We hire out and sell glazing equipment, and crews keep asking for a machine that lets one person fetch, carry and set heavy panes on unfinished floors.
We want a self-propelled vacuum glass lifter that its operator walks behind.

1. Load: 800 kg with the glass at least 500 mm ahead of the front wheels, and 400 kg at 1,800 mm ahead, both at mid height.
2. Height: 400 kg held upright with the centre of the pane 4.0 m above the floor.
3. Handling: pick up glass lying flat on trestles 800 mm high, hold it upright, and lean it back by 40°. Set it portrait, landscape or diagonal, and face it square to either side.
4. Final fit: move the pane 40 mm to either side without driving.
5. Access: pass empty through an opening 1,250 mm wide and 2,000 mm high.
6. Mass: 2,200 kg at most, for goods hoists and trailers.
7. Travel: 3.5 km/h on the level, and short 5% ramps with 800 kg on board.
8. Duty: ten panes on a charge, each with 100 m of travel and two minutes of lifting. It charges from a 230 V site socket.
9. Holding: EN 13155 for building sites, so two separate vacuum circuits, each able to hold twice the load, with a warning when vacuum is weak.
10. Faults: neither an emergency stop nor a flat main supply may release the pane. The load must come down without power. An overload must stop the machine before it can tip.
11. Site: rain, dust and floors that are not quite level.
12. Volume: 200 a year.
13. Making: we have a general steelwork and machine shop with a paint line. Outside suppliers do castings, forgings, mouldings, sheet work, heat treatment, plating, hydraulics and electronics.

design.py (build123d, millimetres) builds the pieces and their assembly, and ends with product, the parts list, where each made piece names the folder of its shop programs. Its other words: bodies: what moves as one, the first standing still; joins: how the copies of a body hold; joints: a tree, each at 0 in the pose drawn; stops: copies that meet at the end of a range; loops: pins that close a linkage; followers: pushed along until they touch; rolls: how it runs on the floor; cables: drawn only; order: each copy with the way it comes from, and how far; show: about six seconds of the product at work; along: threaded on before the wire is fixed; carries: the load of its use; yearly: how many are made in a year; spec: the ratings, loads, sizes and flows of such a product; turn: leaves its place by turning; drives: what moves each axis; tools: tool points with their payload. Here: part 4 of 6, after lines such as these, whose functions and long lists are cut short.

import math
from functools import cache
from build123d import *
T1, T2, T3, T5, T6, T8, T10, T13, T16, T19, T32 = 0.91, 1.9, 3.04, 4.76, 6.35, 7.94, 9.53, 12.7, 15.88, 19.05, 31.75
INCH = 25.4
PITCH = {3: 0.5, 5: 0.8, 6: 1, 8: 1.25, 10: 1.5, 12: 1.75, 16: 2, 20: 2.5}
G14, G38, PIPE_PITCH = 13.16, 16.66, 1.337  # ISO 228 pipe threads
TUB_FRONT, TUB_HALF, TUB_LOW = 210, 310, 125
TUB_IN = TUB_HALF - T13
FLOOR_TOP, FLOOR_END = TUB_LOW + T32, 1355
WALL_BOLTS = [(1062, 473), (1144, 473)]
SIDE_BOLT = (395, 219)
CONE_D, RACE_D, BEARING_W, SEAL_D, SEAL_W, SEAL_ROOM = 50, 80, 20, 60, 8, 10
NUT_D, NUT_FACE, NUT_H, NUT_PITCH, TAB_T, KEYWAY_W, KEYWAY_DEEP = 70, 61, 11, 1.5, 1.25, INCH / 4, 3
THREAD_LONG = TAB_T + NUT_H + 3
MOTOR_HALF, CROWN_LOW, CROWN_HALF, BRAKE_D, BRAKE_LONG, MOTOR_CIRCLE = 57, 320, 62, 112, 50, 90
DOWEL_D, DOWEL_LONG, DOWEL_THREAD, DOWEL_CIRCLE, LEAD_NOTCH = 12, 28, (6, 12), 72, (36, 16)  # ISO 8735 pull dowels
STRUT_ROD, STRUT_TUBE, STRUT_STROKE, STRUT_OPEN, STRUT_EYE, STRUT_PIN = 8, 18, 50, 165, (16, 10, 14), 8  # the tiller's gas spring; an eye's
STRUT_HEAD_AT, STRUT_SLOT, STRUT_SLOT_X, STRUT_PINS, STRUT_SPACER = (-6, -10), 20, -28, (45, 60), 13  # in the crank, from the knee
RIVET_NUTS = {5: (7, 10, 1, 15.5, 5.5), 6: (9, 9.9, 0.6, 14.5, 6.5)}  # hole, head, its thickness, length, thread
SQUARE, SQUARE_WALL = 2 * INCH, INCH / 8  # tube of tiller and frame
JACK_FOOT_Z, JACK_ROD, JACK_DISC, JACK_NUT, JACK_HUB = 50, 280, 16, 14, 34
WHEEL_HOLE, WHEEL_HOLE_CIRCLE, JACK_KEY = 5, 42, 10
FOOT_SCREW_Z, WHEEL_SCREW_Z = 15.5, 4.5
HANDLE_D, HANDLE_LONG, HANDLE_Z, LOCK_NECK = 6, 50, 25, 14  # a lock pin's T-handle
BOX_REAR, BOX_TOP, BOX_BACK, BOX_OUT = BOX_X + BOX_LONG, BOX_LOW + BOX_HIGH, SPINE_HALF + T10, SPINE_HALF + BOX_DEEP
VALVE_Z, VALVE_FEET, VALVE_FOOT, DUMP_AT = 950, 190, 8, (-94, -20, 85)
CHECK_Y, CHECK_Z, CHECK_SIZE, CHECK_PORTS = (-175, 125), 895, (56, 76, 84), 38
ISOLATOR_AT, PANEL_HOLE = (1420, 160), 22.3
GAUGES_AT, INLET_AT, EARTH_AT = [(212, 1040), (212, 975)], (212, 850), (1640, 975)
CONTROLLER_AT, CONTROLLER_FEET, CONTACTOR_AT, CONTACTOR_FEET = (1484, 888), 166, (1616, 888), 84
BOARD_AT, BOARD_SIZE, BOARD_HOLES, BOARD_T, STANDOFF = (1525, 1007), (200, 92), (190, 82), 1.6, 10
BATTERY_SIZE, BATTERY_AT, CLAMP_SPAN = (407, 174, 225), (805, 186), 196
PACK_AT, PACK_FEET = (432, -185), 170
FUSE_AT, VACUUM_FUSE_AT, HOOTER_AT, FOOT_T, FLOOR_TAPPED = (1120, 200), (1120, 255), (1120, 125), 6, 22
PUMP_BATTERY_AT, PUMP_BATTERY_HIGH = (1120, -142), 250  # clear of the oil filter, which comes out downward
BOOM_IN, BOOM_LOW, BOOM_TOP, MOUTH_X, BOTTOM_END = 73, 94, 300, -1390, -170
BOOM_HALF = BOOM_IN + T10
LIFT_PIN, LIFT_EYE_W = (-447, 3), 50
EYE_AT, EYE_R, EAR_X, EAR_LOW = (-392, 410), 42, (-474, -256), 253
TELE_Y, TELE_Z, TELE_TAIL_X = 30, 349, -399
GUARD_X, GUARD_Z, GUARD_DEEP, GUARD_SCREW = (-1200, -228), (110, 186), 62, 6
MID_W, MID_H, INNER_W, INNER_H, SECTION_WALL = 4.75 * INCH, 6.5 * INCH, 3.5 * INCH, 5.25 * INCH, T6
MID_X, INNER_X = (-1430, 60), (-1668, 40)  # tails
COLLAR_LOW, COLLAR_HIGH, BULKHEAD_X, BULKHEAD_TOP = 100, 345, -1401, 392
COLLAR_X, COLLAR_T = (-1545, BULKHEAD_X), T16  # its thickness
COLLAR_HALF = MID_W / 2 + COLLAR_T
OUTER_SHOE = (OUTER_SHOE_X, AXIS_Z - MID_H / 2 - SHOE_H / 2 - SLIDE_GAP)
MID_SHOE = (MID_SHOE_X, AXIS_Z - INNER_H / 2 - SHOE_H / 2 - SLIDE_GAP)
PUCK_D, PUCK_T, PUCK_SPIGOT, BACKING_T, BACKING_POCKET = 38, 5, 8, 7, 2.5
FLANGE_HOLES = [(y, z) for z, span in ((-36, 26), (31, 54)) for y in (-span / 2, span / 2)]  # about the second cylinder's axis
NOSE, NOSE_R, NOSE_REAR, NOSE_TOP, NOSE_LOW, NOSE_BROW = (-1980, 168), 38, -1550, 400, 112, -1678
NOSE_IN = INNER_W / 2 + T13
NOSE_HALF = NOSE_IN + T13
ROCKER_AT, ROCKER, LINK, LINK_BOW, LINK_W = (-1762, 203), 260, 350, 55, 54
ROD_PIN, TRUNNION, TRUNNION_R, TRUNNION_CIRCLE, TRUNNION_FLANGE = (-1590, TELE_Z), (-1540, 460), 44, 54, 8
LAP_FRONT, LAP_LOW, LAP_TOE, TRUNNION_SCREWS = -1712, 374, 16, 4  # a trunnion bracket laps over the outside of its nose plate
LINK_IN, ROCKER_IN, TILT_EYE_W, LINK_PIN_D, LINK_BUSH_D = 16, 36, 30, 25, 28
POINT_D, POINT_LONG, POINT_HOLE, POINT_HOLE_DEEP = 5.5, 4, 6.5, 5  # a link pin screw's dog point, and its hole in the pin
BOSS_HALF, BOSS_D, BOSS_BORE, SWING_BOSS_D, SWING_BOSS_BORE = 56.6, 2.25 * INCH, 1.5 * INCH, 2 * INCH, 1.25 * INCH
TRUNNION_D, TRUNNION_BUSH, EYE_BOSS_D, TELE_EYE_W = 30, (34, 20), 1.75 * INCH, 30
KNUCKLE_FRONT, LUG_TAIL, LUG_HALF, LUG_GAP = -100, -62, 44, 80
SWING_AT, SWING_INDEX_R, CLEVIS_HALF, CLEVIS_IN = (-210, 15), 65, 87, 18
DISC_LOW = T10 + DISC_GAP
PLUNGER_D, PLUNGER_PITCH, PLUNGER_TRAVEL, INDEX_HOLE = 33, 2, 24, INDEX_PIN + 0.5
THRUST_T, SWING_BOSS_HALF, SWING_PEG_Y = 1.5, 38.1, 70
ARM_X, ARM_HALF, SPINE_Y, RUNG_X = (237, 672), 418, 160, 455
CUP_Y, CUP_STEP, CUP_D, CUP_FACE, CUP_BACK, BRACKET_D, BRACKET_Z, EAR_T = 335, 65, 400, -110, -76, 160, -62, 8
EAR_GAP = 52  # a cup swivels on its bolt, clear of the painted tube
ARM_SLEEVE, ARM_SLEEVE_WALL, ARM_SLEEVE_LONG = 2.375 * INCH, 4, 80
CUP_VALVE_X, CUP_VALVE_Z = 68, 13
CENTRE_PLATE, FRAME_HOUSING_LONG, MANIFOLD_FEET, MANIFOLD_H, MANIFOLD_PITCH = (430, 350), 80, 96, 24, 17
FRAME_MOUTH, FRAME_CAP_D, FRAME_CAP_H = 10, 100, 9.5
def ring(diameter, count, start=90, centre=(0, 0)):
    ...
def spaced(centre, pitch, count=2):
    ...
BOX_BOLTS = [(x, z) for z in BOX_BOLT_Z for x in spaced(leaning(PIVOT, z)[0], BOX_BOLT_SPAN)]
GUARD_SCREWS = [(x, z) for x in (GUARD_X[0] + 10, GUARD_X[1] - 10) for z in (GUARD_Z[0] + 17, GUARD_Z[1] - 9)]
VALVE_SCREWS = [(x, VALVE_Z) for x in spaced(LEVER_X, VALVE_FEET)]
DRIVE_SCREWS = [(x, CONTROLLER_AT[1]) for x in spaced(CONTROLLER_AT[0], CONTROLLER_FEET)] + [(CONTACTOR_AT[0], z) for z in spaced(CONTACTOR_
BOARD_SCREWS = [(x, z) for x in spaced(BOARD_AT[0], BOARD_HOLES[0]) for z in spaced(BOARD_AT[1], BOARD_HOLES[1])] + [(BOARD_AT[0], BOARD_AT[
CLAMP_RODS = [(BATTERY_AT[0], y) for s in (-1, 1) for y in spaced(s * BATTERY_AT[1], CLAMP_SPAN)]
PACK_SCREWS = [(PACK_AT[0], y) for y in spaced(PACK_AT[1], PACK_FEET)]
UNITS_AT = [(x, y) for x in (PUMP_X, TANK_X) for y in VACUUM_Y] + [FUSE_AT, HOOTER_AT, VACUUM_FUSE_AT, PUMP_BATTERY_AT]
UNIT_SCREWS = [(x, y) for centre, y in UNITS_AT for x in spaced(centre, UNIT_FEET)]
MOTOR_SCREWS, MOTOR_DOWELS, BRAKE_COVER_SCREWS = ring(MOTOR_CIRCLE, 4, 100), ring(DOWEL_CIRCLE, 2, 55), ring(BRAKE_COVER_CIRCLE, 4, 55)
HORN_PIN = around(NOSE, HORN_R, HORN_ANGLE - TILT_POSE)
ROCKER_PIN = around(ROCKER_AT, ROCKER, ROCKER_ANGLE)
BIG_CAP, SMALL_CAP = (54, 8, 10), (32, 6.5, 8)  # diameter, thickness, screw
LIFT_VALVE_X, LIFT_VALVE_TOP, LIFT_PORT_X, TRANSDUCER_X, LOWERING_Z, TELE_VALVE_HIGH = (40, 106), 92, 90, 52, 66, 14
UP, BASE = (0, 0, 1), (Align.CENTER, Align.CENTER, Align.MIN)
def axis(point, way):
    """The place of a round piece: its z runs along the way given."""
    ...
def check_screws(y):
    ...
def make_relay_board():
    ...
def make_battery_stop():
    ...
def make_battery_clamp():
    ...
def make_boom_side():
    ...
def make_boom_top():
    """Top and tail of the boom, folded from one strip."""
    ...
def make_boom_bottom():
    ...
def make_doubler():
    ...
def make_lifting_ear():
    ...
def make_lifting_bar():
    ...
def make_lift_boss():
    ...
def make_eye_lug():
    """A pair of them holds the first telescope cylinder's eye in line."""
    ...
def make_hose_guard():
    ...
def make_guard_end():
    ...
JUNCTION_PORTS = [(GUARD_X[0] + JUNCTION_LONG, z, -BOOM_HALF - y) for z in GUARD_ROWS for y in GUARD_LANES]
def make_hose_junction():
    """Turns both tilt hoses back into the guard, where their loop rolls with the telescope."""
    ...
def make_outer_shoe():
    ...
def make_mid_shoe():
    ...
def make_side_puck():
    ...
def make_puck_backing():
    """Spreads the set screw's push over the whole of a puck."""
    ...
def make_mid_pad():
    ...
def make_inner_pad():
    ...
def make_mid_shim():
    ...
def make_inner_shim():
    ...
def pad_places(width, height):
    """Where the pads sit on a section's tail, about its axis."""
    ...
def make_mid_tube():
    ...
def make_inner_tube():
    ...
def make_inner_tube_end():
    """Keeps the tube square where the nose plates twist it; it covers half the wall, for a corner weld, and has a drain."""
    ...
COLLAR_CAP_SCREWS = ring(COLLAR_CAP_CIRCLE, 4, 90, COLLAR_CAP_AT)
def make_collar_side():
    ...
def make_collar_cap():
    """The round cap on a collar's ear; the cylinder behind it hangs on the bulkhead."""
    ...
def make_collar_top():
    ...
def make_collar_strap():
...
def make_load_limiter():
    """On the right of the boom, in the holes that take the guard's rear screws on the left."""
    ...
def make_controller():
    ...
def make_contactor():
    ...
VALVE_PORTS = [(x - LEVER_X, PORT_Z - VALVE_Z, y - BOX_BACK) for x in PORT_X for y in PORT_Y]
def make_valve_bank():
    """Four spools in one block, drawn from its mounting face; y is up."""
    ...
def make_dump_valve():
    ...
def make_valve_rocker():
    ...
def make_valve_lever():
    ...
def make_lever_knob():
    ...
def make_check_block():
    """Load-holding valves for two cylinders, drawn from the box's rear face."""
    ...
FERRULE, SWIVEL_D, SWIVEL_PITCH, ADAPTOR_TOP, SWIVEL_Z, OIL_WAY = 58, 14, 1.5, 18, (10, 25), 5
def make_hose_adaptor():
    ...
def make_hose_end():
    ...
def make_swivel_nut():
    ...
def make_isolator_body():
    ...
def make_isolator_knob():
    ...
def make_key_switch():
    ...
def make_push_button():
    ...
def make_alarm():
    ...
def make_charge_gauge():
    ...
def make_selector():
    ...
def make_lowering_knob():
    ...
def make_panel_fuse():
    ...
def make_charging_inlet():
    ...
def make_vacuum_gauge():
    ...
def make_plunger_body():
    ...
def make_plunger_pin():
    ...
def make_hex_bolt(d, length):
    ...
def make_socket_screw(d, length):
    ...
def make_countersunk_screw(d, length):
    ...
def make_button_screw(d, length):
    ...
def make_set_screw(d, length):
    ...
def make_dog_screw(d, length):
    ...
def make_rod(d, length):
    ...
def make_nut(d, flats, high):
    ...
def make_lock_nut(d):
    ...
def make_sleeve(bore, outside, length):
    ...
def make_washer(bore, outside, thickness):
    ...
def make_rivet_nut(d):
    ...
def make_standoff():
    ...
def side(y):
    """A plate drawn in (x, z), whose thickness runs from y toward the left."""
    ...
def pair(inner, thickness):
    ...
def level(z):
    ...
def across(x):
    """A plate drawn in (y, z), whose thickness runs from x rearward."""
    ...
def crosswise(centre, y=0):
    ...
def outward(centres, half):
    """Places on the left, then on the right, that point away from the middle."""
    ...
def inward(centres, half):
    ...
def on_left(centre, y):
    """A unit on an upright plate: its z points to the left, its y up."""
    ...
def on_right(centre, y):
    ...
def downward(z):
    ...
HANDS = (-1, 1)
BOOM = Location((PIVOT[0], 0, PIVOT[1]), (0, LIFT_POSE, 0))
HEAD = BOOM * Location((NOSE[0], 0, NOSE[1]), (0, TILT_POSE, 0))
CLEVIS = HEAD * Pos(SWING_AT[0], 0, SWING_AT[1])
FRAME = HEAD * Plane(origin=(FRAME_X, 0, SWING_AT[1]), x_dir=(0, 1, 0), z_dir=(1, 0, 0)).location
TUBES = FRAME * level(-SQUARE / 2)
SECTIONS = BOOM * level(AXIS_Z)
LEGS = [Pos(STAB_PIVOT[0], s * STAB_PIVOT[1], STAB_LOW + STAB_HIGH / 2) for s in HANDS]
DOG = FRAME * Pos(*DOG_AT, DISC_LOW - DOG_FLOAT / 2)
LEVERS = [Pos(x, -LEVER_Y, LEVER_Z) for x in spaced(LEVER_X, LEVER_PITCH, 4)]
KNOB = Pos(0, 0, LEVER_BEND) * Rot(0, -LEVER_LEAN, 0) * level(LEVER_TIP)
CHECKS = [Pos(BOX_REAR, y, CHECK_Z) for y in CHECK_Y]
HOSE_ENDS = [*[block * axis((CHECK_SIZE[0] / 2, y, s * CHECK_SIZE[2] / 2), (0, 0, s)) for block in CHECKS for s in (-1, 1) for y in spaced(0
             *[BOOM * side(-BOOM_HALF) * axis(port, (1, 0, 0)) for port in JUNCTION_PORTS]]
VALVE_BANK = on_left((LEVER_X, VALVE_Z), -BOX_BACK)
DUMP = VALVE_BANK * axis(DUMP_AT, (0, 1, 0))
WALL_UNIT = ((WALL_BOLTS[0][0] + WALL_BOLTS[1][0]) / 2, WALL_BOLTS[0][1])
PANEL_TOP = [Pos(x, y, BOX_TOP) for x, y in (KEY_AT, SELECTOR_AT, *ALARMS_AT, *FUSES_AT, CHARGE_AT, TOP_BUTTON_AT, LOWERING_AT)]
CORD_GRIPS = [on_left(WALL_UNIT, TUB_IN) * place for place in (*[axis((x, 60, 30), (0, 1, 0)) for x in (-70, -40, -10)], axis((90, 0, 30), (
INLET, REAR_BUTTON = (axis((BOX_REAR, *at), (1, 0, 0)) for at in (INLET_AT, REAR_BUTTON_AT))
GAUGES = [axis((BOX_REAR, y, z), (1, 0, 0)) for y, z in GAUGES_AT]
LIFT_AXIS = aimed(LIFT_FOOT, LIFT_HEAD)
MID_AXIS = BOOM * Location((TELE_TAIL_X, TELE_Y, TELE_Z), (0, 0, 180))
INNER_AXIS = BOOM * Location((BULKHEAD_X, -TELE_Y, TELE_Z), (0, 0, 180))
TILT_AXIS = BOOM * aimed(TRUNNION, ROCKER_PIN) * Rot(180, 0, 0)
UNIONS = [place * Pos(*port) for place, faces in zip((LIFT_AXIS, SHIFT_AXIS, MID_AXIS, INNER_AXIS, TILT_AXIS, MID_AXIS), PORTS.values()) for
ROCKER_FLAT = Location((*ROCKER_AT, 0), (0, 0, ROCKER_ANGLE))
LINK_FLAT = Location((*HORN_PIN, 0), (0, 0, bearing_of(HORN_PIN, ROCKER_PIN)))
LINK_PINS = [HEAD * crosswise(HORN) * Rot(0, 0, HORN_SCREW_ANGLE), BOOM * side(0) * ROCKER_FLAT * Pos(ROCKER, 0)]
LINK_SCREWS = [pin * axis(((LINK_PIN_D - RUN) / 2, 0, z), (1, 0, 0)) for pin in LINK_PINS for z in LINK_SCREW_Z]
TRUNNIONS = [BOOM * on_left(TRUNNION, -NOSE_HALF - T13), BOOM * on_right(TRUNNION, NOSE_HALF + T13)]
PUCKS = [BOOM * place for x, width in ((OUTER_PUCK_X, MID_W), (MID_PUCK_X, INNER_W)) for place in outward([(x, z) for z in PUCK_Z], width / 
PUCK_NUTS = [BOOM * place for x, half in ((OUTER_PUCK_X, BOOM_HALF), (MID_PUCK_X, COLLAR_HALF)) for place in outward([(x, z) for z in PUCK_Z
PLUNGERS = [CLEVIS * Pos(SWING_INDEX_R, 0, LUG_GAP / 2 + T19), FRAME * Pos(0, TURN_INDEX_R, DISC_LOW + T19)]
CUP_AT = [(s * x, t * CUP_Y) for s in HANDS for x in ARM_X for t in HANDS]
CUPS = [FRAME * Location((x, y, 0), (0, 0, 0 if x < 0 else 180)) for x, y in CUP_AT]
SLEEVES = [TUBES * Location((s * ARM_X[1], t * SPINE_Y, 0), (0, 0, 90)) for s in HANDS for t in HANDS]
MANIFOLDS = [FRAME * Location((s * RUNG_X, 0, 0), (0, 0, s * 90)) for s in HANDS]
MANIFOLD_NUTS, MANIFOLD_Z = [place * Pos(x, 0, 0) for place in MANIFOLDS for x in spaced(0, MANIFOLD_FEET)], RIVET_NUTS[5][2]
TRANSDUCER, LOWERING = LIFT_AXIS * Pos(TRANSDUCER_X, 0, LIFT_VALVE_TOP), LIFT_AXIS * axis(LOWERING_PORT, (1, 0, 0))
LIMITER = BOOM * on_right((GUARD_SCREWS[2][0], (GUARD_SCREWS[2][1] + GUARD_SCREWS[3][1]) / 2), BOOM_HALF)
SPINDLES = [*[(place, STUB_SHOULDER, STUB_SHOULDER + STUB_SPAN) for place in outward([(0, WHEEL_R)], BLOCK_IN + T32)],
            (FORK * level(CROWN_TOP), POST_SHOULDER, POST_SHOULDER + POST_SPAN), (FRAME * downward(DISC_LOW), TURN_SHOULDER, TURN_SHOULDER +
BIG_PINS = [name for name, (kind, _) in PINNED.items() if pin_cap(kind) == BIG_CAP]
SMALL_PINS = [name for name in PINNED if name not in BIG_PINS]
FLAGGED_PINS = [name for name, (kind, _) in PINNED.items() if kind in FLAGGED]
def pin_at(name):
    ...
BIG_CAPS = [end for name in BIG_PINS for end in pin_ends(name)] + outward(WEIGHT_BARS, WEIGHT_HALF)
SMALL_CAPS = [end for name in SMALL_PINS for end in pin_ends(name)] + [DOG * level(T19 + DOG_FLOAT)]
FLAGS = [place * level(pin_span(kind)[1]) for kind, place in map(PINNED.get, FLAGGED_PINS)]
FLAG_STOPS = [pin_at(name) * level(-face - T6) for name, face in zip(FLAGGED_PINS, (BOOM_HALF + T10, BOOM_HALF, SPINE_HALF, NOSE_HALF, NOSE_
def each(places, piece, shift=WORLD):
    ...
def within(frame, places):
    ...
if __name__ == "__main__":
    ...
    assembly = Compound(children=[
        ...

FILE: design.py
        *each(outward(BOX_BOLTS, BOX_BACK), make_socket_screw(10, 20)),  # Box bolt
        VALVE_BANK * make_valve_bank(),  # Valve bank-1
        DUMP * make_dump_valve(),  # Dump valve-1
        *each([on_left(at, -BOX_BACK - VALVE_FOOT) for at in VALVE_SCREWS], make_socket_screw(8, 16)),  # Valve screw
        *each(LEVERS, make_valve_rocker()),  # Valve rocker
        *each(LEVERS, make_valve_lever()),  # Valve lever
        *each(LEVERS, make_lever_knob(), KNOB),  # Lever knob
        *each(CHECKS, make_check_block()),  # Check valve block
        *each([axis((BOX_REAR - T2, y, z), (-1, 0, 0)) for centre in CHECK_Y for y, z in check_screws(centre)], make_socket_screw(8, 16)),  # Check block screw
        *each(HOSE_ENDS, make_hose_adaptor()),  # Hose adaptor
        *each(HOSE_ENDS, make_hose_end()),  # Hose end
        *each(HOSE_ENDS, make_swivel_nut()),  # Swivel nut
        on_right(CONTROLLER_AT, BOX_BACK) * make_controller(),  # Traction controller-1
        on_right(CONTACTOR_AT, BOX_BACK) * make_contactor(),  # Main contactor-1
        *each([on_right(at, BOX_BACK + FOOT_T) for at in DRIVE_SCREWS], make_socket_screw(6, 12)),  # Controller screw
        *each([on_right(at, BOX_BACK) for at in BOARD_SCREWS], make_standoff()),  # Standoff
        on_right(BOARD_AT, BOX_BACK + STANDOFF) * make_relay_board(),  # Relay board-1
        *each([on_right(at, BOX_BACK + STANDOFF + BOARD_T) for at in BOARD_SCREWS], make_socket_screw(3, 6)),  # Board screw
        Pos(*ISOLATOR_AT, BOX_TOP) * make_isolator_body(),  # Stop switch body-1
        Pos(*ISOLATOR_AT, BOX_TOP) * make_isolator_knob(),  # Stop switch knob-1
        PANEL_TOP[0] * make_key_switch(),  # Key switch-1
        PANEL_TOP[1] * make_selector(),  # Vacuum selector-1
        PANEL_TOP[2] * make_alarm(),  # Vacuum alarm-1
        PANEL_TOP[3] * make_alarm(),  # Overload alarm-1
        *each(PANEL_TOP[4:6], make_panel_fuse()),  # Panel fuse
        PANEL_TOP[6] * make_charge_gauge(),  # Charge gauge-1
        *each([PANEL_TOP[7], REAR_BUTTON], make_push_button()),  # Release button
        PANEL_TOP[8] * make_lowering_knob(),  # Lowering knob-1
        on_right(EARTH_AT, BOX_BACK) * make_washer(6.4, 12, 1.6),  # Earth terminal-1
        on_right(EARTH_AT, BOX_BACK + 1.6) * make_socket_screw(6, 10),  # Earth screw-1
        INLET * make_charging_inlet(),  # Charging inlet-1
        *each([*PANEL_TOP, REAR_BUTTON, INLET], make_nut(22, 26, 2.5), downward(-T2)),  # Panel nut
        *each(GAUGES, make_vacuum_gauge()),  # Vacuum gauge
        *each(GAUGES, make_nut(G14, 17, 4), downward(-T2)),  # Gauge nut
        *each([Location((BATTERY_AT[0], s * BATTERY_AT[1], FLOOR_TOP), (0, 0, turn)) for s in HANDS for turn in (0, 180)], make_battery_stop(), Pos(BATTERY_SIZE[0] / 2 + 0.5, 0, 0)),  # Battery stop
        *each([Pos(BATTERY_AT[0], s * BATTERY_AT[1], FLOOR_TOP) for s in HANDS], make_battery()),  # Battery
        *each([Pos(BATTERY_AT[0], s * BATTERY_AT[1], FLOOR_TOP + BATTERY_SIZE[2]) for s in HANDS], make_battery_clamp()),  # Battery clamp
        *each([Pos(x, y, FLOOR_TOP - 16 + 260) for x, y in CLAMP_RODS], make_rod(8, 260)),  # Clamp rod
        *each([Pos(x, y, FLOOR_TOP + BATTERY_SIZE[2] + T6) for x, y in CLAMP_RODS], make_lock_nut(8)),  # Clamp nut
        Pos(*PACK_AT, FLOOR_TOP) * make_power_pack(),  # Power pack-1
        *each([Pos(x, y, FLOOR_TOP + FOOT_T) for x, y in PACK_SCREWS], make_socket_screw(10, 20)),  # Pack screw
        *each([Pos(x, y, FLOOR_TOP) for x, y in UNITS_AT[:2]], make_vacuum_pump()),  # Vacuum pump
        *each([Pos(x, y, FLOOR_TOP) for x, y in UNITS_AT[2:4]], make_reservoir()),  # Vacuum reservoir
        Pos(*FUSE_AT, FLOOR_TOP) * make_fuse_holder(),  # Main fuse-1
        Pos(*VACUUM_FUSE_AT, FLOOR_TOP) * make_fuse_holder(),  # Vacuum fuse-1
        Pos(*PUMP_BATTERY_AT, FLOOR_TOP) * make_pump_battery(),  # Pump battery-1
        Pos(*HOOTER_AT, FLOOR_TOP) * make_hooter(),  # Horn-1
        *each([Pos(x, y, FLOOR_TOP + FOOT_T) for x, y in UNIT_SCREWS], make_socket_screw(6, 16)),  # Unit screw
        on_right(WALL_UNIT, -TUB_IN) * make_oil_filter(),  # Oil filter-1
        on_left(WALL_UNIT, TUB_IN) * make_charger(),  # Charger-1
        *each(CORD_GRIPS, make_cord_grip()),  # Cord grip
        *each(outward(WALL_BOLTS, TUB_HALF), make_hex_bolt(8, 25)),  # Wall bolt
        *each(outward([SIDE_BOLT], TUB_HALF), make_hex_bolt(10, 20)),  # Side bolt
        LIFT_AXIS * make_lift_barrel(),  # Lift barrel-1
        LIFT_AXIS * make_lift_rod(),  # Lift rod-1
        TRANSDUCER * make_pressure_transducer(),  # Pressure transducer-1
        LOWERING * make_lowering_valve(),  # Lowering valve-1
        *each(UNIONS, make_port_union()),  # Port union
        *each(within(BOOM, pair(BOOM_IN, T10)), make_boom_side()),  # Boom side
        BOOM * side(BOOM_IN) * make_boom_top(),  # Boom top-1
        BOOM * level(BOOM_LOW) * make_boom_bottom(),  # Boom bottom-1
        *each(within(BOOM, pair(BOOM_HALF, T10)), make_doubler()),  # Doubler
        *each(within(BOOM, pair(BOOM_HALF, T10)), make_lifting_ear()),  # Lifting ear
        BOOM * crosswise(EYE_AT) * make_lifting_bar(),  # Lifting bar-1
        *each(within(BOOM, inward([LIFT_PIN], BOOM_IN)), make_lift_boss()),  # Lift boss
        *each(within(BOOM * Pos(0, TELE_Y, 0), pair(TELE_EYE_W / 2 + 0.5, T13)), make_eye_lug()),  # Eye lug
        BOOM * make_hose_guard(),  # Hose guard-1
        BOOM * across(GUARD_X[1] - T2) * make_guard_end(),  # Guard end-1
        BOOM * side(-BOOM_HALF) * make_hose_junction(),  # Hose junction-1
        *each([BOOM * on_left(at, -BOOM_HALF) for at in GUARD_SCREWS[2:]], make_sleeve(6.4, 12, GUARD_DEEP - T2)),  # Guard spacer
        *each([BOOM * on_left(at, -BOOM_HALF - GUARD_DEEP) for at in GUARD_SCREWS], make_button_screw(GUARD_SCREW, 70)),  # Guard screw
        LIMITER * make_load_limiter(),  # Load limiter-1
        *each([BOOM * on_right(at, BOOM_HALF + FOOT_T) for at in GUARD_SCREWS[2:]], make_socket_screw(GUARD_SCREW, 12)),  # Limiter screw
        BOOM * crosswise(OUTER_SHOE) * make_outer_shoe(),  # Outer shoe-1
        BOOM * crosswise(MID_SHOE) * make_mid_shoe(),  # Mid shoe-1
        *each(PUCKS, make_side_puck()),  # Side puck
        *each(PUCKS, make_puck_backing(), level(PUCK_T)),  # Puck backing
        *each(PUCKS[:4], make_set_screw(20, 30), level(PUCK_T + BACKING_T - BACKING_POCKET + 30)),  # Boom puck screw
        *each(PUCK_NUTS[:4], make_nut(20, 30, 10)),  # Boom puck nut
        *each(PUCKS[4:], make_set_screw(20, 35), level(PUCK_T + BACKING_T - BACKING_POCKET + 35)),  # Collar puck screw
        *each(PUCK_NUTS[4:], make_nut(20, 30, 10)),  # Collar puck nut
        SECTIONS * make_mid_tube(),  # Mid tube-1
        *each(within(SECTIONS, pad_places(MID_W, MID_H)), make_mid_shim()),  # Mid shim
        *each(within(SECTIONS, pad_places(MID_W, MID_H)), make_mid_pad(), level(T3)),  # Mid pad
        *each(within(BOOM, pair(MID_W / 2, COLLAR_T)), make_collar_side()),  # Collar side
        *each(within(BOOM, pair(COLLAR_HALF, T5)), make_collar_cap()),  # Collar cap
        *each(within(BOOM, outward(COLLAR_CAP_SCREWS, COLLAR_HALF + T5)), make_button_screw(6, 12)),  # Collar cap screw
        SECTIONS * level(MID_H / 2 - SECTION_WALL + 0.5) * make_collar_top(),  # Collar top-1
        SECTIONS * level(SECTION_WALL - MID_H / 2 - 0.5 - T6) * make_collar_strap(),  # Collar strap-1
        BOOM * across(BULKHEAD_X - T19) * make_bulkhead(),  # Bulkhead-1
        SECTIONS * make_inner_tube(),  # Inner tube-1
        SECTIONS * across(INNER_X[0] - T6) * make_inner_tube_end(),  # Inner tube end-1
        *each(within(SECTIONS, pad_places(INNER_W, INNER_H)), make_inner_shim()),  # Inner shim
        *each(within(SECTIONS, pad_places(INNER_W, INNER_H)), make_inner_pad(), level(T3)),  # Inner pad
        *each(within(BOOM, pair(INNER_W / 2, T13)), make_nose_packer()),  # Nose packer
        *each(within(BOOM, pair(NOSE_IN, T13)), make_nose_plate()),  # Nose plate
        BOOM * on_right(ROD_PIN, -NOSE_IN) * make_short_eye_boss(),  # Short eye boss-1
        BOOM * on_left(ROD_PIN, NOSE_IN) * make_long_eye_boss(),  # Long eye boss-1
        *each(within(BOOM, pair(NOSE_HALF, T13)), make_trunnion_bracket()),  # Trunnion bracket
        MID_AXIS * make_mid_barrel(),  # Mid barrel-1
        MID_AXIS * make_mid_rod(),  # Mid rod-1
        MID_AXIS * axis((TELE_LONG + T19, 0, 0), (1, 0, 0)) * make_hex_bolt(16, 45),  # Rod bolt-1
        INNER_AXIS * make_inner_barrel(),  # Inner barrel-1
        INNER_AXIS * make_inner_rod(),  # Inner rod-1
        *each([INNER_AXIS * axis((T19, y, z), (1, 0, 0)) for y, z in FLANGE_HOLES], make_socket_screw(10, 35)),  # Flange screw
        TILT_AXIS * make_tilt_barrel(),  # Tilt barrel-1
        TILT_AXIS * make_tilt_rod(),  # Tilt rod-1
        *each(within(BOOM, inward([TRUNNION], NOSE_HALF - 0.5)), make_sleeve(TRUNNION_D, *TRUNNION_BUSH)),  # Trunnion bush
        *each(TRUNNIONS, make_trunnion_pin()),  # Trunnion pin
        *each([place * Pos(x, y, TRUNNION_FLANGE) for place in TRUNNIONS for x, y in ring(TRUNNION_CIRCLE, TRUNNION_SCREWS)], make_button_screw(8, 20)),  # Trunnion screw
        *each(within(BOOM, pair(ROCKER_IN, T19)), make_rocker(), ROCKER_FLAT),  # Rocker
        *each([BOOM * crosswise(at, BOSS_HALF) for at in (ROCKER_AT, NOSE)], make_link_boss()),  # Link boss
        *each([BOOM * place for at in (ROCKER_AT, NOSE) for place in inward([at], BOSS_HALF)], make_sleeve(35, 39, 30)),  # Boss bush
        *each(within(BOOM, pair(LINK_IN, T19)), make_curved_link(), LINK_FLAT),  # Curved link
        BOOM * side(0) * LINK_FLAT * Pos(LINK / 2, LINK_BOW) * make_link_tie(),  # Link tie-1
        *each(within(BOOM, outward([HORN_PIN, ROCKER_PIN], LINK_IN + 2)), make_sleeve(LINK_PIN_D, LINK_BUSH_D, 15)),  # Link bush
        *each(within(HEAD, pair(ROCKER_IN, T19)), make_knuckle_side()),  # Knuckle side
        HEAD * level(LUG_Z[0]) * make_lower_lug(),  # Lower lug-1
        HEAD * level(LUG_Z[1]) * make_upper_lug(),  # Upper lug-1
        HEAD * level(SWING_AT[1]) * across(KNUCKLE_FRONT) * make_knuckle_web(),  # Knuckle web-1
        *each([CLEVIS * level(z) for z in (-CLEVIS_IN - T19, CLEVIS_IN)], make_clevis_plate()),  # Clevis plate
        CLEVIS * level(-SWING_BOSS_HALF) * make_swing_boss(),  # Swing boss-1
        *each([CLEVIS * level(-SWING_BOSS_HALF), CLEVIS * downward(SWING_BOSS_HALF)], make_sleeve(30, 34, 30)),  # Swing bush
        *each([CLEVIS * downward(-SWING_BOSS_HALF), CLEVIS * level(SWING_BOSS_HALF)], make_washer(32, 54, THRUST_T)),  # Thrust washer
        FRAME * level(DISC_LOW) * make_turn_disc(),  # Turn disc-1
        SPINDLES[3][0] * make_turn_spindle(),  # Turn spindle-1
        DOG * level(-T10) * make_turn_dog(),  # Turn dog-1
        DOG * make_dog_pin(),  # Dog pin-1
        *each(PLUNGERS, make_plunger_body()),  # Plunger body
        *each(PLUNGERS, make_plunger_pin()),  # Plunger pin
        *each([TUBES * Pos(0, s * SPINE_Y, 0) for s in HANDS], make_frame_spine()),  # Frame spine
        *each([TUBES * Location((s * x, 0, 0), (0, 0, 90)) for s in HANDS for x in (ARM_X[0], RUNG_X)], make_frame_rung()),  # Frame rung
        *each([TUBES * Location((s * ARM_X[0], 0, 0), (0, 0, t * 90)) for s in HANDS for t in HANDS], make_stub_arm()),  # Stub arm
        *each(SLEEVES, make_arm_sleeve()),  # Arm sleeve
        *each([TUBES * Location((s * ARM_X[1], 0, 0), (0, 0, 90)) for s in HANDS], make_outer_arm()),  # Outer arm
        *each(SLEEVES, make_hex_bolt(8, 70), level(ARM_SLEEVE / 2)),  # Sleeve bolt
        *each(SLEEVES, make_lock_nut(8), downward(-ARM_SLEEVE / 2)),  # Sleeve nut
        FRAME * make_centre_plate(),  # Centre plate-1
        FRAME * level(-SQUARE - T6) * make_frame_bridge(),  # Frame bridge-1
        FRAME * downward(T10) * make_frame_housing(),  # Frame housing-1
        FRAME * downward(T10 - FRAME_HOUSING_LONG - FRAME_MOUTH) * make_frame_cap(),  # Frame cap-1
        *each([TUBES * Pos(x, 0, 0) * Rot(-math.copysign(90, y), 0, 0) * level(ARM_HALF) for x, y in CUP_AT], make_tube_plug()),  # Tube plug
        *each(CUPS, make_cup_pad()),  # Cup pad
        *each(CUPS, make_cup_bracket()),  # Cup bracket
        *each(CUPS, make_cup_valve(), Pos(CUP_VALVE_X, 0, BRACKET_Z)),  # Cup valve
        *each(CUPS, make_hex_bolt(10, 90), axis((-EAR_GAP / 2 - EAR_T, 0, -SQUARE / 2), (-1, 0, 0))),  # Cup bolt
        *each(CUPS, make_lock_nut(10), axis((EAR_GAP / 2 + EAR_T, 0, -SQUARE / 2), (1, 0, 0))),  # Cup nut
        *each(MANIFOLD_NUTS, make_rivet_nut(5)),  # Manifold nut
        *each(MANIFOLDS, make_manifold(), level(MANIFOLD_Z)),  # Vacuum manifold
        *each(MANIFOLD_NUTS, make_socket_screw(5, 40), level(MANIFOLD_Z + MANIFOLD_H)),  # Manifold screw
        pin_at("Pivot pin-1") * make_pivot_pin(),  # Pivot pin-1
        pin_at("Lift pin-1") * make_lift_pin(),  # Lift pin-1
        *each([pin_at(f"Boss pin-{k}") for k in (1, 2, 3)], make_boss_pin()),  # Boss pin
        pin_at("Swing pin-1") * make_swing_pin(),  # Swing pin-1
        pin_at("Ear pin-1") * make_ear_pin(),  # Ear pin-1
        pin_at("Rod pin-1") * make_rod_pin(),  # Rod pin-1
        pin_at("Outer shoe pin-1") * make_outer_shoe_pin(),  # Outer shoe pin-1
        pin_at("Mid shoe pin-1") * make_mid_shoe_pin(),  # Mid shoe pin-1
        *each([pin_at(f"Shift pin-{k}") for k in (1, 2)], make_shift_pin()),  # Shift pin
        *each(LEGS, make_stabiliser_pin()),  # Stabiliser pin
        pin_at("Tiller pin-1") * make_tiller_pin(),  # Tiller pin-1
        *each(LINK_PINS, make_link_pin()),  # Link pin
        *each(LINK_SCREWS, make_dog_screw(8, 20), level(20 - POINT_LONG)),  # Link pin screw
        *each(FLAGS, make_pin_flag()),  # Pin flag
        *each(FLAG_STOPS[:3], make_flag_stop()),  # Flag stop
        *each(FLAG_STOPS[3:], make_flag_stop()),  # Nose flag stop
        *each(BIG_CAPS, make_big_cap()),  # Big cap
        *each(BIG_CAPS, make_countersunk_screw(10, 25), level(BIG_CAP[1] - 0.1)),  # Big cap screw
        *each(SMALL_CAPS, make_small_cap()),  # Small cap
        *each(SMALL_CAPS, make_countersunk_screw(8, 20), level(SMALL_CAP[1] - 0.1)),  # Small cap screw
    ])


# The product
YELLOW, BLACK, ZINC = "#f5a50a paint", "#202225 paint", "zinc steel"
S355, S235 = "structural steel S355", "mild steel S235"
PIN_STEEL = "alloy steel 42CrMo4"  # the bar is bought quenched and tempered, 42CrMo4+QT with 750 MPa of yield


def thread(male, d, start, end, pitch=None):
    return {"male": male, "d": d, "pitch": pitch or PITCH[d], "from": list(start), "to": list(end)}


def rivet_thread(d):
    *_, high, long, threaded = RIVET_NUTS[d]
    return thread(False, d, (0, 0, high - long + threaded), (0, 0, high - long))


def made(material, finish, *names):
    return {name: {"folder": name.lower().replace(" ", "_"), "material": material, "finish": finish} for name in names}


def sold(what, material, **parts):
    """The pieces of one bought unit: each has its finish, its grams, and any threads."""
    return {name.replace("_", " "): {"bought": what, "material": material, "finish": finish, "grams": grams, **({"threads": threads} if threads else {})}
            for name, (finish, grams, *threads) in parts.items()}


def standard(what, *names, **more):
    return {name: {"bought": what, **more} for name in names}


BUSH = "mild steel strip with sintered bronze and PTFE lining"
# The drive wheel carries 1050 kg with the boom level, and 1730 with the rated pane overhead
DRIVE_WHEEL = "drive wheel 300 x 100, polyurethane tread, 2000 kg, with brushless motor 24 V 1500 W, Hall sensors and 32:1 planetary gearbox"
PORT_THREADS = {name: [thread(False, G38, (x, y, z), (x, y, z - 12), PIPE_PITCH) for x, y, z in faces] for name, faces in PORTS.items()}
PANEL_THREAD = thread(True, 22, (0, 0, 0), (0, 0, -40), 1)
WALL_THREADS = [thread(False, 8, (x, 0, 0), (x, 0, 16)) for x in spaced(0, WALL_BOLTS[1][0] - WALL_BOLTS[0][0])]
PIECES = {
    **made(S355, YELLOW, "Floor", "Skid", "Backbone", "Mast wrap", "Tub side", "Front wall", "Rear wall", "Tail deck", "Tail sole", "Tail end", "Steering housing", "Pivot boss", "Foot boss",
           "Nose cheek", "Anchor cheek", "Slide sleeve", "Shift lug", "Stop peg", "Battery stop", "Left end block", "Right end block", "Stub axle", "Hinge hanger", "Hinge plate", "Leg root", "Inner leg", "Outer leg", "Leg end",
           "Boom side", "Boom top", "Boom bottom", "Doubler", "Lifting ear", "Lifting bar", "Lift boss", "Eye lug", "Rocker", "Link boss", "Curved link", "Link tie", "Knuckle side", "Lower lug", "Upper lug",
           "Knuckle web", "Clevis plate", "Swing boss", "Turn disc", "Turn spindle", "Turn dog", "Dog pin", "Frame spine", "Frame rung", "Stub arm", "Arm sleeve", "Outer arm", "Centre plate", "Frame bridge", "Frame housing",
           "Flag stop"),
    **made(S355, BLACK, "Fork crown", "Fork leg", "Steering post", "Tiller socket", "Tiller lug", "Tiller boss", "Tiller cheek", "Tiller crank", "Tiller stem", "Tiller stop pin",
           "Mid tube", "Collar side", "Collar top", "Collar strap", "Bulkhead", "Inner tube", "Inner tube end", "Nose packer", "Nose plate", "Short eye boss", "Long eye boss", "Trunnion bracket"),
    **made(S235, BLACK, "Counterweight", "Hood top", "Left hood band", "Right hood band", "Hood skirt", "Hood lip", "Nose cover", "Nose cover cheek", "Valve box shell", "Electrics box shell",
           "Valve box back", "Electrics box back", "Box floor", "Cover rail", "Box cover", "Hose guard", "Guard end", "Battery clamp", "Cover frame", "Sealed cover", "Drip strip", "Collar cap"),
    **made(S355, ZINC, "Pin flag"),
    **made("foam", "black foam", "Cover gasket"),
    **made(S235, ZINC, "Motor shim", "Mid shim", "Inner shim"),
    **made("steel C45", "#4a4f55 paint", "Hub", "Hub cap"),
    **made("steel C45", ZINC, "Jack foot", "Jack wheel", "Lock pin", "Puck backing", "Big cap", "Small cap", "Frame cap"),
    **made(PIN_STEEL, "chrome", "Pivot pin", "Lift pin", "Boss pin", "Swing pin", "Link pin", "Tiller pin"),
    **made(PIN_STEEL, ZINC, "Weight bar", "Ear pin", "Rod pin", "Outer shoe pin", "Mid shoe pin", "Shift pin", "Stabiliser pin"),
    **made(PIN_STEEL, BLACK, "Trunnion pin"),
    **made("steel C45", "chrome", "Slide bar"),

    **made("PA6", "#e8e4d8 plastic", "Outer shoe", "Mid shoe", "Side puck", "Mid pad", "Inner pad"),
    **made("FR4", "green plastic", "Relay board"),
    **sold("solid rubber wheel 4.00-8, 400 x 90, block tread, on a steel rim for five M12 bolts, 900 kg", "rubber", Front_tyre=("#2a2a2b rubber", 9500)),
    **sold("solid rubber wheel 4.00-8, 400 x 90, block tread, on a steel rim for five M12 bolts, 900 kg", "steel", Front_rim=("#4a4f55 paint", 4200)),
    **sold(DRIVE_WHEEL, "steel",
           Wheel_motor_stator=(BLACK, 15000, *[thread(False, 8, (x, y, s * MOTOR_HALF), (x, y, s * (MOTOR_HALF - 18))) for s in HANDS for x, y in MOTOR_SCREWS]),
           Wheel_motor_rotor=(BLACK, 9000), Wheel_motor_rim=("aluminium", 2500)),
    **sold(DRIVE_WHEEL, "polyurethane rubber", Rear_tyre=("#2a2a2b rubber", 3000)),
    **sold("spring-applied brake 24 V 25 W, 16 N m, with cover", "steel",
           Brake_body=("#3a3b3c paint", 3000, *[thread(False, 5, (x, y, BRAKE_LONG), (x, y, BRAKE_LONG - 12)) for x, y in BRAKE_COVER_SCREWS]), Brake_cover=("aluminium", 300)),
    **sold("tiller head 24 V with speed butterflies, belly button and horn button", "PA6-GF30", Tiller_head=("#26282b plastic", 1150), Tiller_head_cover=("#7d8288 plastic", 150),
           Tiller_butterfly=("#f0622a plastic", 40), Belly_button=("#c8323c plastic", 80), Horn_button=("#f0622a plastic", 20)),
    **sold(f"gas spring with eyes {STRUT_ROD}/{STRUT_TUBE}, stroke {STRUT_STROKE}, length {STRUT_OPEN}, 600 N", "steel", Gas_spring_tube=(BLACK, 70), Gas_spring_rod=("chrome", 50)),
    **sold(f"spacer sleeve 8.4 x 14 x {STRUT_SPACER}", "PA6", Strut_spacer=("black plastic", 1.5)),
    **sold(f"pull dowel ISO 8735 {DOWEL_D} m6 x {DOWEL_LONG}, hardened, with air flat and M6 thread", "steel",
           Motor_dowel=("ground steel", 22, thread(False, DOWEL_THREAD[0], (0, 0, 0), (0, 0, DOWEL_THREAD[1])))),
    **sold(f"levelling screw M20 x {JACK_ROD}, threaded all along, with a {JACK_KEY} mm hexagon socket", "steel", Jack_screw=(ZINC, 580, thread(True, 20, (0, 0, 0), (0, 0, -JACK_ROD)))),
    **sold("inductive block sensor 24 V, PNP NO, range 3 mm, 26 x 12 x 10, IP67", "PBT-GF30", Tiller_sensor=("black plastic", 20)),
    **sold("steering boot 100 x 66 x 61", "rubber", Boot=("black rubber", 70)),
    **sold("taper roller bearing 32010, 50 x 80 x 20", "bearing steel 100Cr6", Bearing_cup=("ground steel", 120), Bearing_cone=("ground steel", 260)),
    **sold("rotary shaft seal 60 x 80 x 8, type A, nbr", "rubber NBR", Shaft_seal=("black rubber", 32)),
    **sold("bearing nut KM10, M50x1.5, DIN 981", "steel", Bearing_nut=(ZINC, 140, thread(False, CONE_D, (0, 0, 0), (0, 0, NUT_H), NUT_PITCH))),
    **sold("tab washer MB10, DIN 5406", "steel", Tab_washer=(ZINC, 14)),
    **sold("wrapped composite bush 40 x 44 x 40", BUSH, Pivot_bush=("tin-plated steel", 80)),
    **sold("wrapped composite bush 63.5 x 68.26 x 50.8", BUSH, Slide_bush=("tin-plated steel", 190)),
    **sold("wrapped composite bush 35 x 39 x 30", BUSH, Boss_bush=("tin-plated steel", 52)),
    **sold("wrapped composite bush 30 x 34 x 30", BUSH, Swing_bush=("tin-plated steel", 45)),
    **sold("wrapped composite bush 30 x 34 x 20", BUSH, Trunnion_bush=("tin-plated steel", 30)),
    **sold("wrapped composite bush 20 x 23 x 15", BUSH, Tiller_bush=("tin-plated steel", 11)),
    **sold("composite thrust washer 32 x 54 x 1.5", BUSH, Thrust_washer=("tin-plated steel", 17)),
    **sold("wrapped composite bush 25 x 28 x 15", BUSH, Link_bush=("tin-plated steel", 14)),
    **sold("hydraulic cylinder 80/45 x 650, bushed eyes for 35 mm pins, load-holding valve with a G1/4 gauge port and a 3/4-16 UNF bypass cavity, 210 bar", "steel",
           Lift_barrel=(BLACK, 20300, thread(False, G14, (TRANSDUCER_X, 0, LIFT_VALVE_TOP), (TRANSDUCER_X, 0, LIFT_VALVE_TOP - 14), PIPE_PITCH), *PORT_THREADS["lift"],
                        thread(False, CARTRIDGE_THREAD, LOWERING_PORT, (LOWERING_PORT[0] - CARTRIDGE_DEEP, 0, LOWERING_Z), INCH / 16)), Lift_rod=("chrome", 13000)),
    **sold("pressure transducer G1/4, 0 to 250 bar, 24 V, 4 to 20 mA, IP67", "steel", Pressure_transducer=(ZINC, 110, thread(True, G14, (0, 0, 0), (0, 0, -12), PIPE_PITCH))),
    **sold("load moment limiter 24 V 0.1 A with built-in inclinometer, inputs for a transducer and spool switches, two 2 A outputs, IP67", "PBT-GF30", Load_limiter=("black plastic", 260)),
    **sold("emergency lowering valve 2/2, pull to open, spring shut, 0.7 mm orifice, 3/4-16 UNF, 210 bar", "steel",
           Lowering_valve=(ZINC, 160, thread(True, CARTRIDGE_THREAD, (0, 0, 0), (0, 0, -24), INCH / 16))),
    **sold("pull knob 22 mm with Bowden cable, IP65", "PA6", Lowering_knob=("red plastic", 60, PANEL_THREAD)),
    **sold("long-body hydraulic cylinder 40/25, stroke 100, eyes for 20 mm pins, 210 bar", "steel", Shift_barrel=(BLACK, 2600, *PORT_THREADS["shift"]), Shift_rod=("chrome", 1500)),
    **sold("hydraulic cylinder 45/28 x 710, double load-holding valve, base eye for a 25 mm pin, feed-through rod with an end block (M16, two G3/8 ports with hose-burst valves), 210 bar", "steel",
           Mid_barrel=(BLACK, 6800, *PORT_THREADS["mid"]), Mid_rod=("chrome", 5900, thread(False, 16, (TELE_LONG, 0, 0), (TELE_LONG - 32, 0, 0)), *PORT_THREADS["feed"])),
    **sold("hydraulic cylinder 45/28 x 710, double load-holding valve, front flange for four M10, rod eye for a 25 mm pin, 210 bar", "steel",
           Inner_barrel=(BLACK, 7100, *[thread(False, 10, (0, y, z), (-20, y, z)) for y, z in FLANGE_HOLES], *PORT_THREADS["inner"]), Inner_rod=("chrome", 5400)),
    **sold("hydraulic cylinder 80/35 x 265, trunnion collar, bushed rod eye for a 25 mm pin, hose-burst valves, 210 bar", "steel",
           Tilt_barrel=(BLACK, 12300, *PORT_THREADS["tilt"]), Tilt_rod=("chrome", 4900)),
    **sold("banjo union G3/8 with hollow bolt, 210 bar", "steel", Port_union=("brass", 70, thread(True, G38, (0, 0, 0), (0, 0, -10), PIPE_PITCH))),
    **sold("hydraulic power pack 24 V 2000 W, 5 l/min at 160 bar, relief at 200 bar, with start solenoid and 5 litre tank", "steel", Power_pack=("#55595e paint", 24000)),
    **sold("oil return filter G3/8, 25 micron", "aluminium", Oil_filter=("#d8d8d8 paint", 1500, *WALL_THREADS)),
    **sold("monoblock hand valve, four spools with centring springs, pump and direction switches, cavity 3/4-16 UNF for a dump valve, 40 l/min, G3/8", "cast iron",
           Valve_bank=(BLACK, 8500, *[thread(False, G38, (x, y, z), (x, y + 12, z), PIPE_PITCH) for x, y, z in VALVE_PORTS],
                       thread(False, CARTRIDGE_THREAD, DUMP_AT, (DUMP_AT[0], DUMP_AT[1] - CARTRIDGE_DEEP, DUMP_AT[2]), INCH / 16)), Valve_rocker=(ZINC, 70, thread(False, 8, (0, 0, 13), (0, 0, -1)))),
    **sold("solenoid cartridge valve 2/2, normally open, 3/4-16 UNF, 24 V 18 W, 210 bar", "steel", Dump_valve=(BLACK, 300, thread(True, CARTRIDGE_THREAD, (0, 0, 0), (0, 0, -24), INCH / 16))),
    **sold("valve hand lever M8 with knob", "steel", Valve_lever=(ZINC, 65, thread(True, 8, (0, 0, 0), (0, 0, 14)))),
    **sold("valve hand lever M8 with knob", "bakelite", Lever_knob=("black plastic", 15)),
    **sold("counterbalance valve block, two sections, G1/4, 210 bar", "steel",
           Check_valve_block=(BLACK, 2800, *[thread(False, 8, (0, 0, z - CHECK_Z), (16, 0, z - CHECK_Z)) for _, z in check_screws(0)],
                              *[thread(False, G14, (CHECK_SIZE[0] / 2, y, s * CHECK_SIZE[2] / 2), (CHECK_SIZE[0] / 2, y, s * (CHECK_SIZE[2] / 2 - 14)), PIPE_PITCH) for y in spaced(0, CHECK_PORTS) for s in HANDS])),
    **sold("hose junction block, two return ways G1/4, 210 bar", "aluminium", Hose_junction=("black anodised aluminium", 380, *[thread(False, G14, (x, y, z), (x - 14, y, z), PIPE_PITCH) for x, y, z in JUNCTION_PORTS])),
    **sold("straight adaptor G1/4 to M14x1.5, 24 degree cone 8L, 315 bar", "steel",
           Hose_adaptor=("brass", 30, thread(True, G14, (0, 0, 0), (0, 0, -12), PIPE_PITCH), thread(True, SWIVEL_D, (0, 0, ADAPTOR_TOP), (0, 0, 8), SWIVEL_PITCH))),
    **sold("crimped hose end DN6 with swivel nut M14x1.5, DKOL 8L, 315 bar", "steel",
           Hose_end=("brass", 45), Swivel_nut=("brass", 14, thread(False, SWIVEL_D, (0, 0, SWIVEL_Z[0]), (0, 0, SWIVEL_Z[1] - 4), SWIVEL_PITCH))),
    **sold("sealed lead-acid traction battery 12 V 120 Ah, 407 x 174 x 225", "PP", Battery=("#3c3f44 plastic", 36000)),
    **sold("automatic battery charger 24 V 18 A, double insulated, with fused, moulded-in leads and a drive-inhibit contact that is open while it has mains", "aluminium", Charger=("aluminium", 2600, *WALL_THREADS), Cord_grip=("black plastic", 5)),
    **sold("fuse holder with ANL fuse 200 A", "PA6", Main_fuse=("black plastic", 180)),
    **sold("fuse holder with ANL fuse 35 A", "PA6", Vacuum_fuse=("black plastic", 180)),
    **sold("buffer battery 24 V 5 Ah, sealed lead-acid, with charger and changeover at 21 V, 10 A", "PA6", Pump_battery=("black plastic", 5000)),
    **sold("electric horn 24 V 2 A, 105 dB, on a bracket", "steel", Horn=(BLACK, 380)),
    **sold("traction controller for brushless motors 24 V 150 A with brake and horn outputs, a tiller input and a drive-inhibit input", "aluminium", Traction_controller=("#35383c plastic", 1300)),
    **sold("main contactor 24 V 200 A", "PA6", Main_contactor=("black plastic", 550)),
    **sold("emergency stop battery isolator, red mushroom, 250 A, IP65", "PA6", Stop_switch_body=("black plastic", 380, thread(False, 22, (0, 0, -T2), (0, 0, -T2 - 14), 1)),
           Stop_switch_knob=("red plastic", 45, thread(True, 22, (0, 0, 0), (0, 0, -14), 1))),
    **sold("key switch 22 mm, off and on, 24 V 10 A, IP65", "zinc", Key_switch=("chrome", 70, PANEL_THREAD)),
    **sold("shrouded push button 22 mm, 24 V 5 A, 1 NO, IP65", "PA6", Release_button=("green plastic", 35, PANEL_THREAD)),
    **sold("selector switch 22 mm, two positions, 24 V 5 A, 2 NO and 1 NC, IP65", "PA6", Vacuum_selector=("black plastic", 45, PANEL_THREAD)),
    **sold("flashing buzzer 22 mm, red, 6 to 28 V, 20 mA, 90 dB, IP65", "PA6", Vacuum_alarm=("red plastic", 25, PANEL_THREAD)),
    **sold("flashing buzzer 22 mm, amber, 24 V, 20 mA, 90 dB, IP65", "PA6", Overload_alarm=("#f0a020 plastic", 25, PANEL_THREAD)),
    **sold("battery gauge 22 mm, 24 V 10 mA, IP65", "PA6", Charge_gauge=("black plastic", 20, PANEL_THREAD)),
    **sold("panel fuse holder 22 mm with 10 A fuse, 32 V, IP65", "PA6", Panel_fuse=("black plastic", 25, PANEL_THREAD)),
    **sold("ring terminal M6 with toothed washer", "copper", Earth_terminal=("tin-plated steel", 1.2)),
    **sold("edge trim grommet for 2 mm sheet, cut to length", "rubber", Edge_trim=("black rubber", 25)),
    **sold("rubber grommet for a 20 mm hole, 20 x 15, 3 mm panel", "rubber", Tiller_grommet=("black rubber", 2)),
    **sold("blind rivet nut M6, reduced head, sheet 0.5-3, steel", "steel", Head_nut=(ZINC, 3.4, rivet_thread(6))),
    **sold("blind rivet nut M5, flat head, sheet 3-5.5, steel", "steel", Manifold_nut=(ZINC, 2.2, rivet_thread(5))),
    **sold("slotted spring pin ISO 8752 10 x 22, heavy duty, 70.16 kN", "spring steel", Socket_pin=("oiled spring steel", 8)),
    **sold("panel inlet for the charging lead, three poles, 230 V, with 6 A fuse and shrouded terminals, IP67, 22 mm", "PA6", Charging_inlet=("#2b4f9e plastic", 25, thread(True, 22, (0, 0, 0), (0, 0, -24), 1))),
    **sold("hex lock nut M22x1, 26 across flats, 2.5 high", "brass", Panel_nut=("nickel", 4, thread(False, 22, (0, 0, 0), (0, 0, 2.5), 1))),
    **sold("panel vacuum gauge 50, -1 to 0 bar, G1/4 at the back", "steel", Vacuum_gauge=("chrome", 90, thread(True, G14, (0, 0, 0), (0, 0, -16), PIPE_PITCH))),
    **sold("hex lock nut G1/4, 17 across flats, 4 high", "brass", Gauge_nut=("nickel", 4, thread(False, G14, (0, 0, 0), (0, 0, 4), PIPE_PITCH))),
    **sold("two-stage diaphragm vacuum pump 24 V 60 W, 25 l/min, -92 kPa", "aluminium", Vacuum_pump=("aluminium", 1900)),
    **sold("vacuum reservoir 1.5 l with check valve, filter and water trap, pump switch at -80 kPa, alarm switch at -10 and -72 kPa, and 24 V release valve", "steel", Vacuum_reservoir=("#8a8f95 paint", 2400)),
    **sold("vacuum manifold, one push-in port for 8 mm tube and four for 6 mm tube in its side, each with a flow valve that shuts on a leak", "aluminium", Vacuum_manifold=("aluminium", 180)),
    **sold("vacuum cup 400 mm for glass, with cast bracket and slide valve, 6 mm push-in port", "rubber", Cup_pad=("#dcdcdc rubber", 3200)),
    **sold("vacuum cup 400 mm for glass, with cast bracket and slide valve, 6 mm push-in port", "aluminium", Cup_bracket=("aluminium", 1100), Cup_valve=("#d8402a paint", 60)),
    **sold("index plunger M33x2, pin 24, travel 24", "steel", Plunger_body=(ZINC, 170, thread(True, PLUNGER_D, (0, 0, 0), (0, 0, -T19), PLUNGER_PITCH)), Plunger_pin=(ZINC, 280)),
    **sold("ribbed plug for square tube 50.8 x 3.2", "polyethylene", Tube_plug=("black plastic", 15)),
    **sold("square weld nut M20, unplated", "steel", Jack_nut=(YELLOW, 65, thread(False, 20, (0, 0, 0), (0, 0, JACK_NUT)))),
    **sold("spacer sleeve 6.4 x 12 x 60", "steel", Guard_spacer=("blackened steel", 38)),
    **sold("hexagon standoff M3 x 10, male and female", "brass", Standoff=("nickel", 2, thread(True, 3, (0, 0, 0), (0, 0, -6)), thread(False, 3, (0, 0, STANDOFF), (0, 0, STANDOFF - 7)))),
    **sold("set screw with dog point ISO 4028, M8 x 20", "steel", Link_pin_screw=("blackened steel", 5.5, thread(True, 8, (0, 0, 0), (0, 0, POINT_LONG - 20)))),
    # Screws are grade 8.8 or better; those without a lock nut go in with thread locker
    **standard("ISO7380 M6x12", "Hood screw", "Nose cover screw", "Collar cap screw", finish=ZINC), **standard("ISO7380 M6x20", "Head screw", finish=ZINC), **standard("ISO7380 M5x10", "Cover screw", finish=ZINC), **standard(f"ISO7380 M{GUARD_SCREW}x70", "Guard screw", finish=ZINC),
    **standard("ISO7380 M8x20", "Trunnion screw", finish=ZINC), **standard("ISO4017 M16x40", "Bar bolt"), **standard("ISO4017 M16x45", "Rod bolt"), **standard("ISO4017 M12x25", "Wheel bolt"),
    **standard("ISO4762 M6x10", "Earth screw"), **standard("ISO4017 M10x90", "Cup bolt"), **standard("ISO4017 M8x70", "Sleeve bolt"), **standard("ISO4017 M8x25", "Wall bolt"),
    **standard("ISO4762 M8x80", "Brake screw"), **standard("ISO4762 M8x25", "Motor screw"), **standard("ISO4762 M10x20", "Box bolt", "Pack screw"), **standard("ISO4762 M10x35", "Flange screw"),
    **standard("ISO4762 M8x16", "Valve screw", "Check block screw"), **standard("ISO4762 M6x12", "Controller screw", "Limiter screw"), **standard("ISO4762 M6x16", "Unit screw"),
    **standard("ISO4762 M5x40", "Manifold screw"), **standard("ISO4762 M3x6", "Board screw"), **standard("ISO10642 M10x25", "Big cap screw", finish=ZINC), **standard("ISO10642 M8x20", "Small cap screw", finish=ZINC),
    **standard("ISO4026 M20x30", "Boom puck screw", finish=YELLOW), **standard("ISO4035 M20", "Boom puck nut", finish=YELLOW), **standard("ISO4026 M20x35", "Collar puck screw"),
    **standard("ISO4035 M20", "Collar puck nut", finish=BLACK), **standard("ISO4762 M3x16", "Sensor screw"), **standard("ISO4026 M5x6", "Jack set screw"), **standard("ISO7040 M8", "Clamp nut", "Sleeve nut"),
    **standard("ISO7040 M10", "Cup nut"), **standard("ROD M8x260", "Clamp rod"),
    **standard("ISO7380 M5x8", "Cheek screw", finish=ZINC), **standard("ISO4762 M5x16", "Brake cover screw"), **standard("ISO4017 M10x20", "Side bolt"),
    **standard(f"ISO2338 {HANDLE_D}x{HANDLE_LONG}", "Lock pin handle"), **standard(f"ISO2338 {STRUT_PIN}x{STRUT_PINS[0]}", "Strut foot pin"), **standard(f"ISO2338 {STRUT_PIN}x{STRUT_PINS[1]}", "Strut head pin"),
}
PIECES["Edge trim"]["flexible"] = PIECES["Tiller grommet"]["flexible"] = True
PIECES["Nose flag stop"] = {**PIECES["Flag stop"], "finish": BLACK}
PIECES["Floor"]["threads"] = [thread(False, 8, (x, y, T32), (x, y, T32 - FLOOR_TAPPED + 2)) for x, y in CLAMP_RODS]
for spindle_name, (_, _, nut_z) in zip(("Stub axle", "Steering post", "Turn spindle"), SPINDLES[1:]):
    PIECES[spindle_name]["threads"] = [thread(True, CONE_D, (0, 0, nut_z + THREAD_LONG), (0, 0, nut_z - 1), NUT_PITCH)]
PIECES["Jack foot"]["threads"] = [thread(False, 20, (0, 0, JACK_DISC + 4), (0, 0, 0)), thread(False, 5, (JACK_HUB / 2, 0, FOOT_SCREW_Z), (10, 0, FOOT_SCREW_Z))]
PIECES["Jack wheel"]["threads"] = [thread(False, 20, (0, 0, 0), (0, 0, JACK_DISC)), thread(False, 5, (JACK_HUB / 2, 0, WHEEL_SCREW_Z), (10, 0, WHEEL_SCREW_Z))]


def copies(text):
    """Copy names from a list such as "Floor, Backbone 1-2, Stop peg 3"."""
    names = []
    for item in text.split(", "):
        name, _, last = item.rpartition(" ")
        first, _, end = last.partition("-")
        names += [f"{name}-{k}" for k in range(int(first), int(end or first) + 1)] if first.isdigit() else [f"{item}-1"]
    return names


def cap_numbers(pin):
    """The size of a pin's caps, and the number of the first."""
    return ("Big", 2 * BIG_PINS.index(pin) + 1) if pin in BIG_PINS else ("Small", 2 * SMALL_PINS.index(pin) + 1)


def flag_of(pin):
    return [f"Pin flag-{FLAGGED_PINS.index(pin) + 1}"] if pin in FLAGGED_PINS else []


def capped(*pins):
    """Pins with their flags, caps and screws."""
    return [name for pin in pins for size, k in [cap_numbers(pin)] for name in [pin, *flag_of(pin), *copies(f"{size} cap {k}-{k + 1}, {size} cap screw {k}-{k + 1}")]]


def spot(place, point=(0, 0, 0)):
    return [round(v, 3) for v in (place * Pos(*point)).position]


def way(place, direction=UP, length=1):
    return [round(v * length, 6) for v in ((place * Pos(*direction)).position - place.position).normalized()]


def upright(centre):
    """A point (x, z) in the middle plane."""
    return centre[0], 0, centre[1]


X, Y, Z, FRONT, LEFT, DOWN = [1, 0, 0], [0, 1, 0], [0, 0, 1], [-1, 0, 0], [0, -1, 0], [0, 0, -1]
SIDES = (("left", 1, LEFT), ("right", 2, Y))
BOOM_OUT, BOOM_UP, BOOM_DOWN = (way(BOOM, v) for v in (FRONT, Z, DOWN))
FRAME_UP, FRAME_DOWN = way(FRAME), way(FRAME, DOWN)

BODIES = {
    "front axle": copies("Slide bar 1-2, Left end block, Right end block, Bar bolt 1-4, Stub axle 1-2, Bearing cone 1-4, Tab washer 1-2, Bearing nut 1-2, Shift rod, Shift lug 1-2") + capped("Shift pin-1"),
    "left wheel": copies("Hub 1, Hub cap 1, Front rim 1-2, Front tyre 1-2, Wheel bolt 1-10, Bearing cup 1-2, Shaft seal 1"),
    "right wheel": copies("Hub 2, Hub cap 2, Front rim 3-4, Front tyre 3-4, Wheel bolt 11-20, Bearing cup 3-4, Shaft seal 2"),
    "chassis": copies(
        "Floor, Skid, Backbone 1-2, Mast wrap, Tub side 1-2, Front wall, Rear wall 1-2, Tail deck, Tail sole, Tail end, Steering housing, Pivot boss, Foot boss 1-2, Nose cheek, Anchor cheek, "
        "Slide sleeve 1-2, Shift lug 3-4, Stop peg 1-2, Stop peg 4-5, Pivot bush 1-2, Slide bush 1-4, Bearing cup 5-6, Shaft seal 3, Shift barrel, Port union 3-4, Counterweight 1-14, Weight bar 1-2, Big cap 13-16, "
        "Big cap screw 13-16, Hood top, Left hood band, Right hood band, Hood skirt 1-2, Hood lip, Hood screw 1-6, Nose cover, Nose cover cheek 1-2, Nose cover screw 1-4, Hinge hanger 1-2, "
        "Hinge plate 1-4, Edge trim 1-2, Valve box shell, Electrics box shell, Valve box back, Electrics box back, Box floor 1-2, Cover rail 1-2, Box cover, Cover screw 1-14, Box bolt 1-8, "
        "Cover frame, Cover gasket, Sealed cover, Drip strip, Hose adaptor 1-8, Swivel nut 1-8, Lowering knob, Flag stop 3, Side bolt 1-2, "
        "Valve bank, Dump valve, Valve screw 1-2, Check valve block 1-2, Check block screw 1-4, Hose end 1-8, Traction controller, Main contactor, Controller screw 1-4, Standoff 1-5, Relay board, "
        "Board screw 1-5, Stop switch body, Stop switch knob, Key switch, Release button 1-2, Vacuum selector, Panel fuse 1-2, Charging inlet, Panel nut 1-11, Earth terminal, Earth screw, "
        "Vacuum alarm, Overload alarm, Charge gauge, Vacuum gauge 1-2, Gauge nut 1-2, Battery 1-2, Battery stop 1-4, Battery clamp 1-2, Clamp rod 1-4, "
        "Clamp nut 1-4, Power pack, Pack screw 1-2, Vacuum pump 1-2, Vacuum reservoir 1-2, Main fuse, Vacuum fuse, Pump battery, Horn, Unit screw 1-16, Oil filter, Charger, Cord grip 1-4, Wall bolt 1-4")
    + capped("Boss pin-1", "Shift pin-2", "Stabiliser pin-1", "Stabiliser pin-2"),
    "fork": copies("Fork crown, Fork leg 1-2, Steering post, Stop peg 3, Bearing cone 5-6, Tab washer 3, Bearing nut 3, Wheel motor stator, Brake body, Brake cover, Brake screw 1-4, Motor screw 1-4, "
                   "Motor shim 1-2, Motor dowel 1-4, Tiller socket, Socket pin 1-2, Boot, Tiller lug 1-2, Tiller boss, Tiller bush 1-2, Strut foot pin, Strut spacer 1-2, Tiller sensor, Sensor screw 1-2, "
                   "Brake cover screw 1-4"),
    "drive wheel": copies("Wheel motor rotor, Wheel motor rim, Rear tyre"),
    "tiller": copies("Tiller cheek 1-2, Tiller crank, Tiller stem, Tiller stop pin, Tiller head, Tiller head cover, Tiller butterfly 1-2, Belly button, Horn button, "
                     "Head nut 1-2, Head screw 1-2, Tiller grommet, Cheek screw 1-4, Strut head pin") + capped("Tiller pin-1"),
    "gas spring rod": ["Gas spring rod-1"],
    "gas spring tube": ["Gas spring tube-1"],
    **{f"{name} stabiliser": copies(f"Leg root {k}, Inner leg {k}, Outer leg {k}, Leg end {2 * k - 1}-{2 * k}, Jack nut {2 * k - 1}-{2 * k}") for name, k, _ in SIDES},
    **{f"{name} lock pin": copies(f"Lock pin {k}, Lock pin handle {k}") for name, k, _ in SIDES},
    **{f"jack {k}": copies(f"Jack screw {k}, Jack foot {k}, Jack wheel {k}, Jack set screw {2 * k - 1}-{2 * k}") for k in range(1, 5)},
    **{f"lever {k}": copies(f"Valve rocker {k}, Valve lever {k}, Lever knob {k}") for k in range(1, 5)},
    "lift barrel": copies("Lift barrel, Pressure transducer, Lowering valve, Port union 1-2"),
    "lift rod": ["Lift rod-1"],
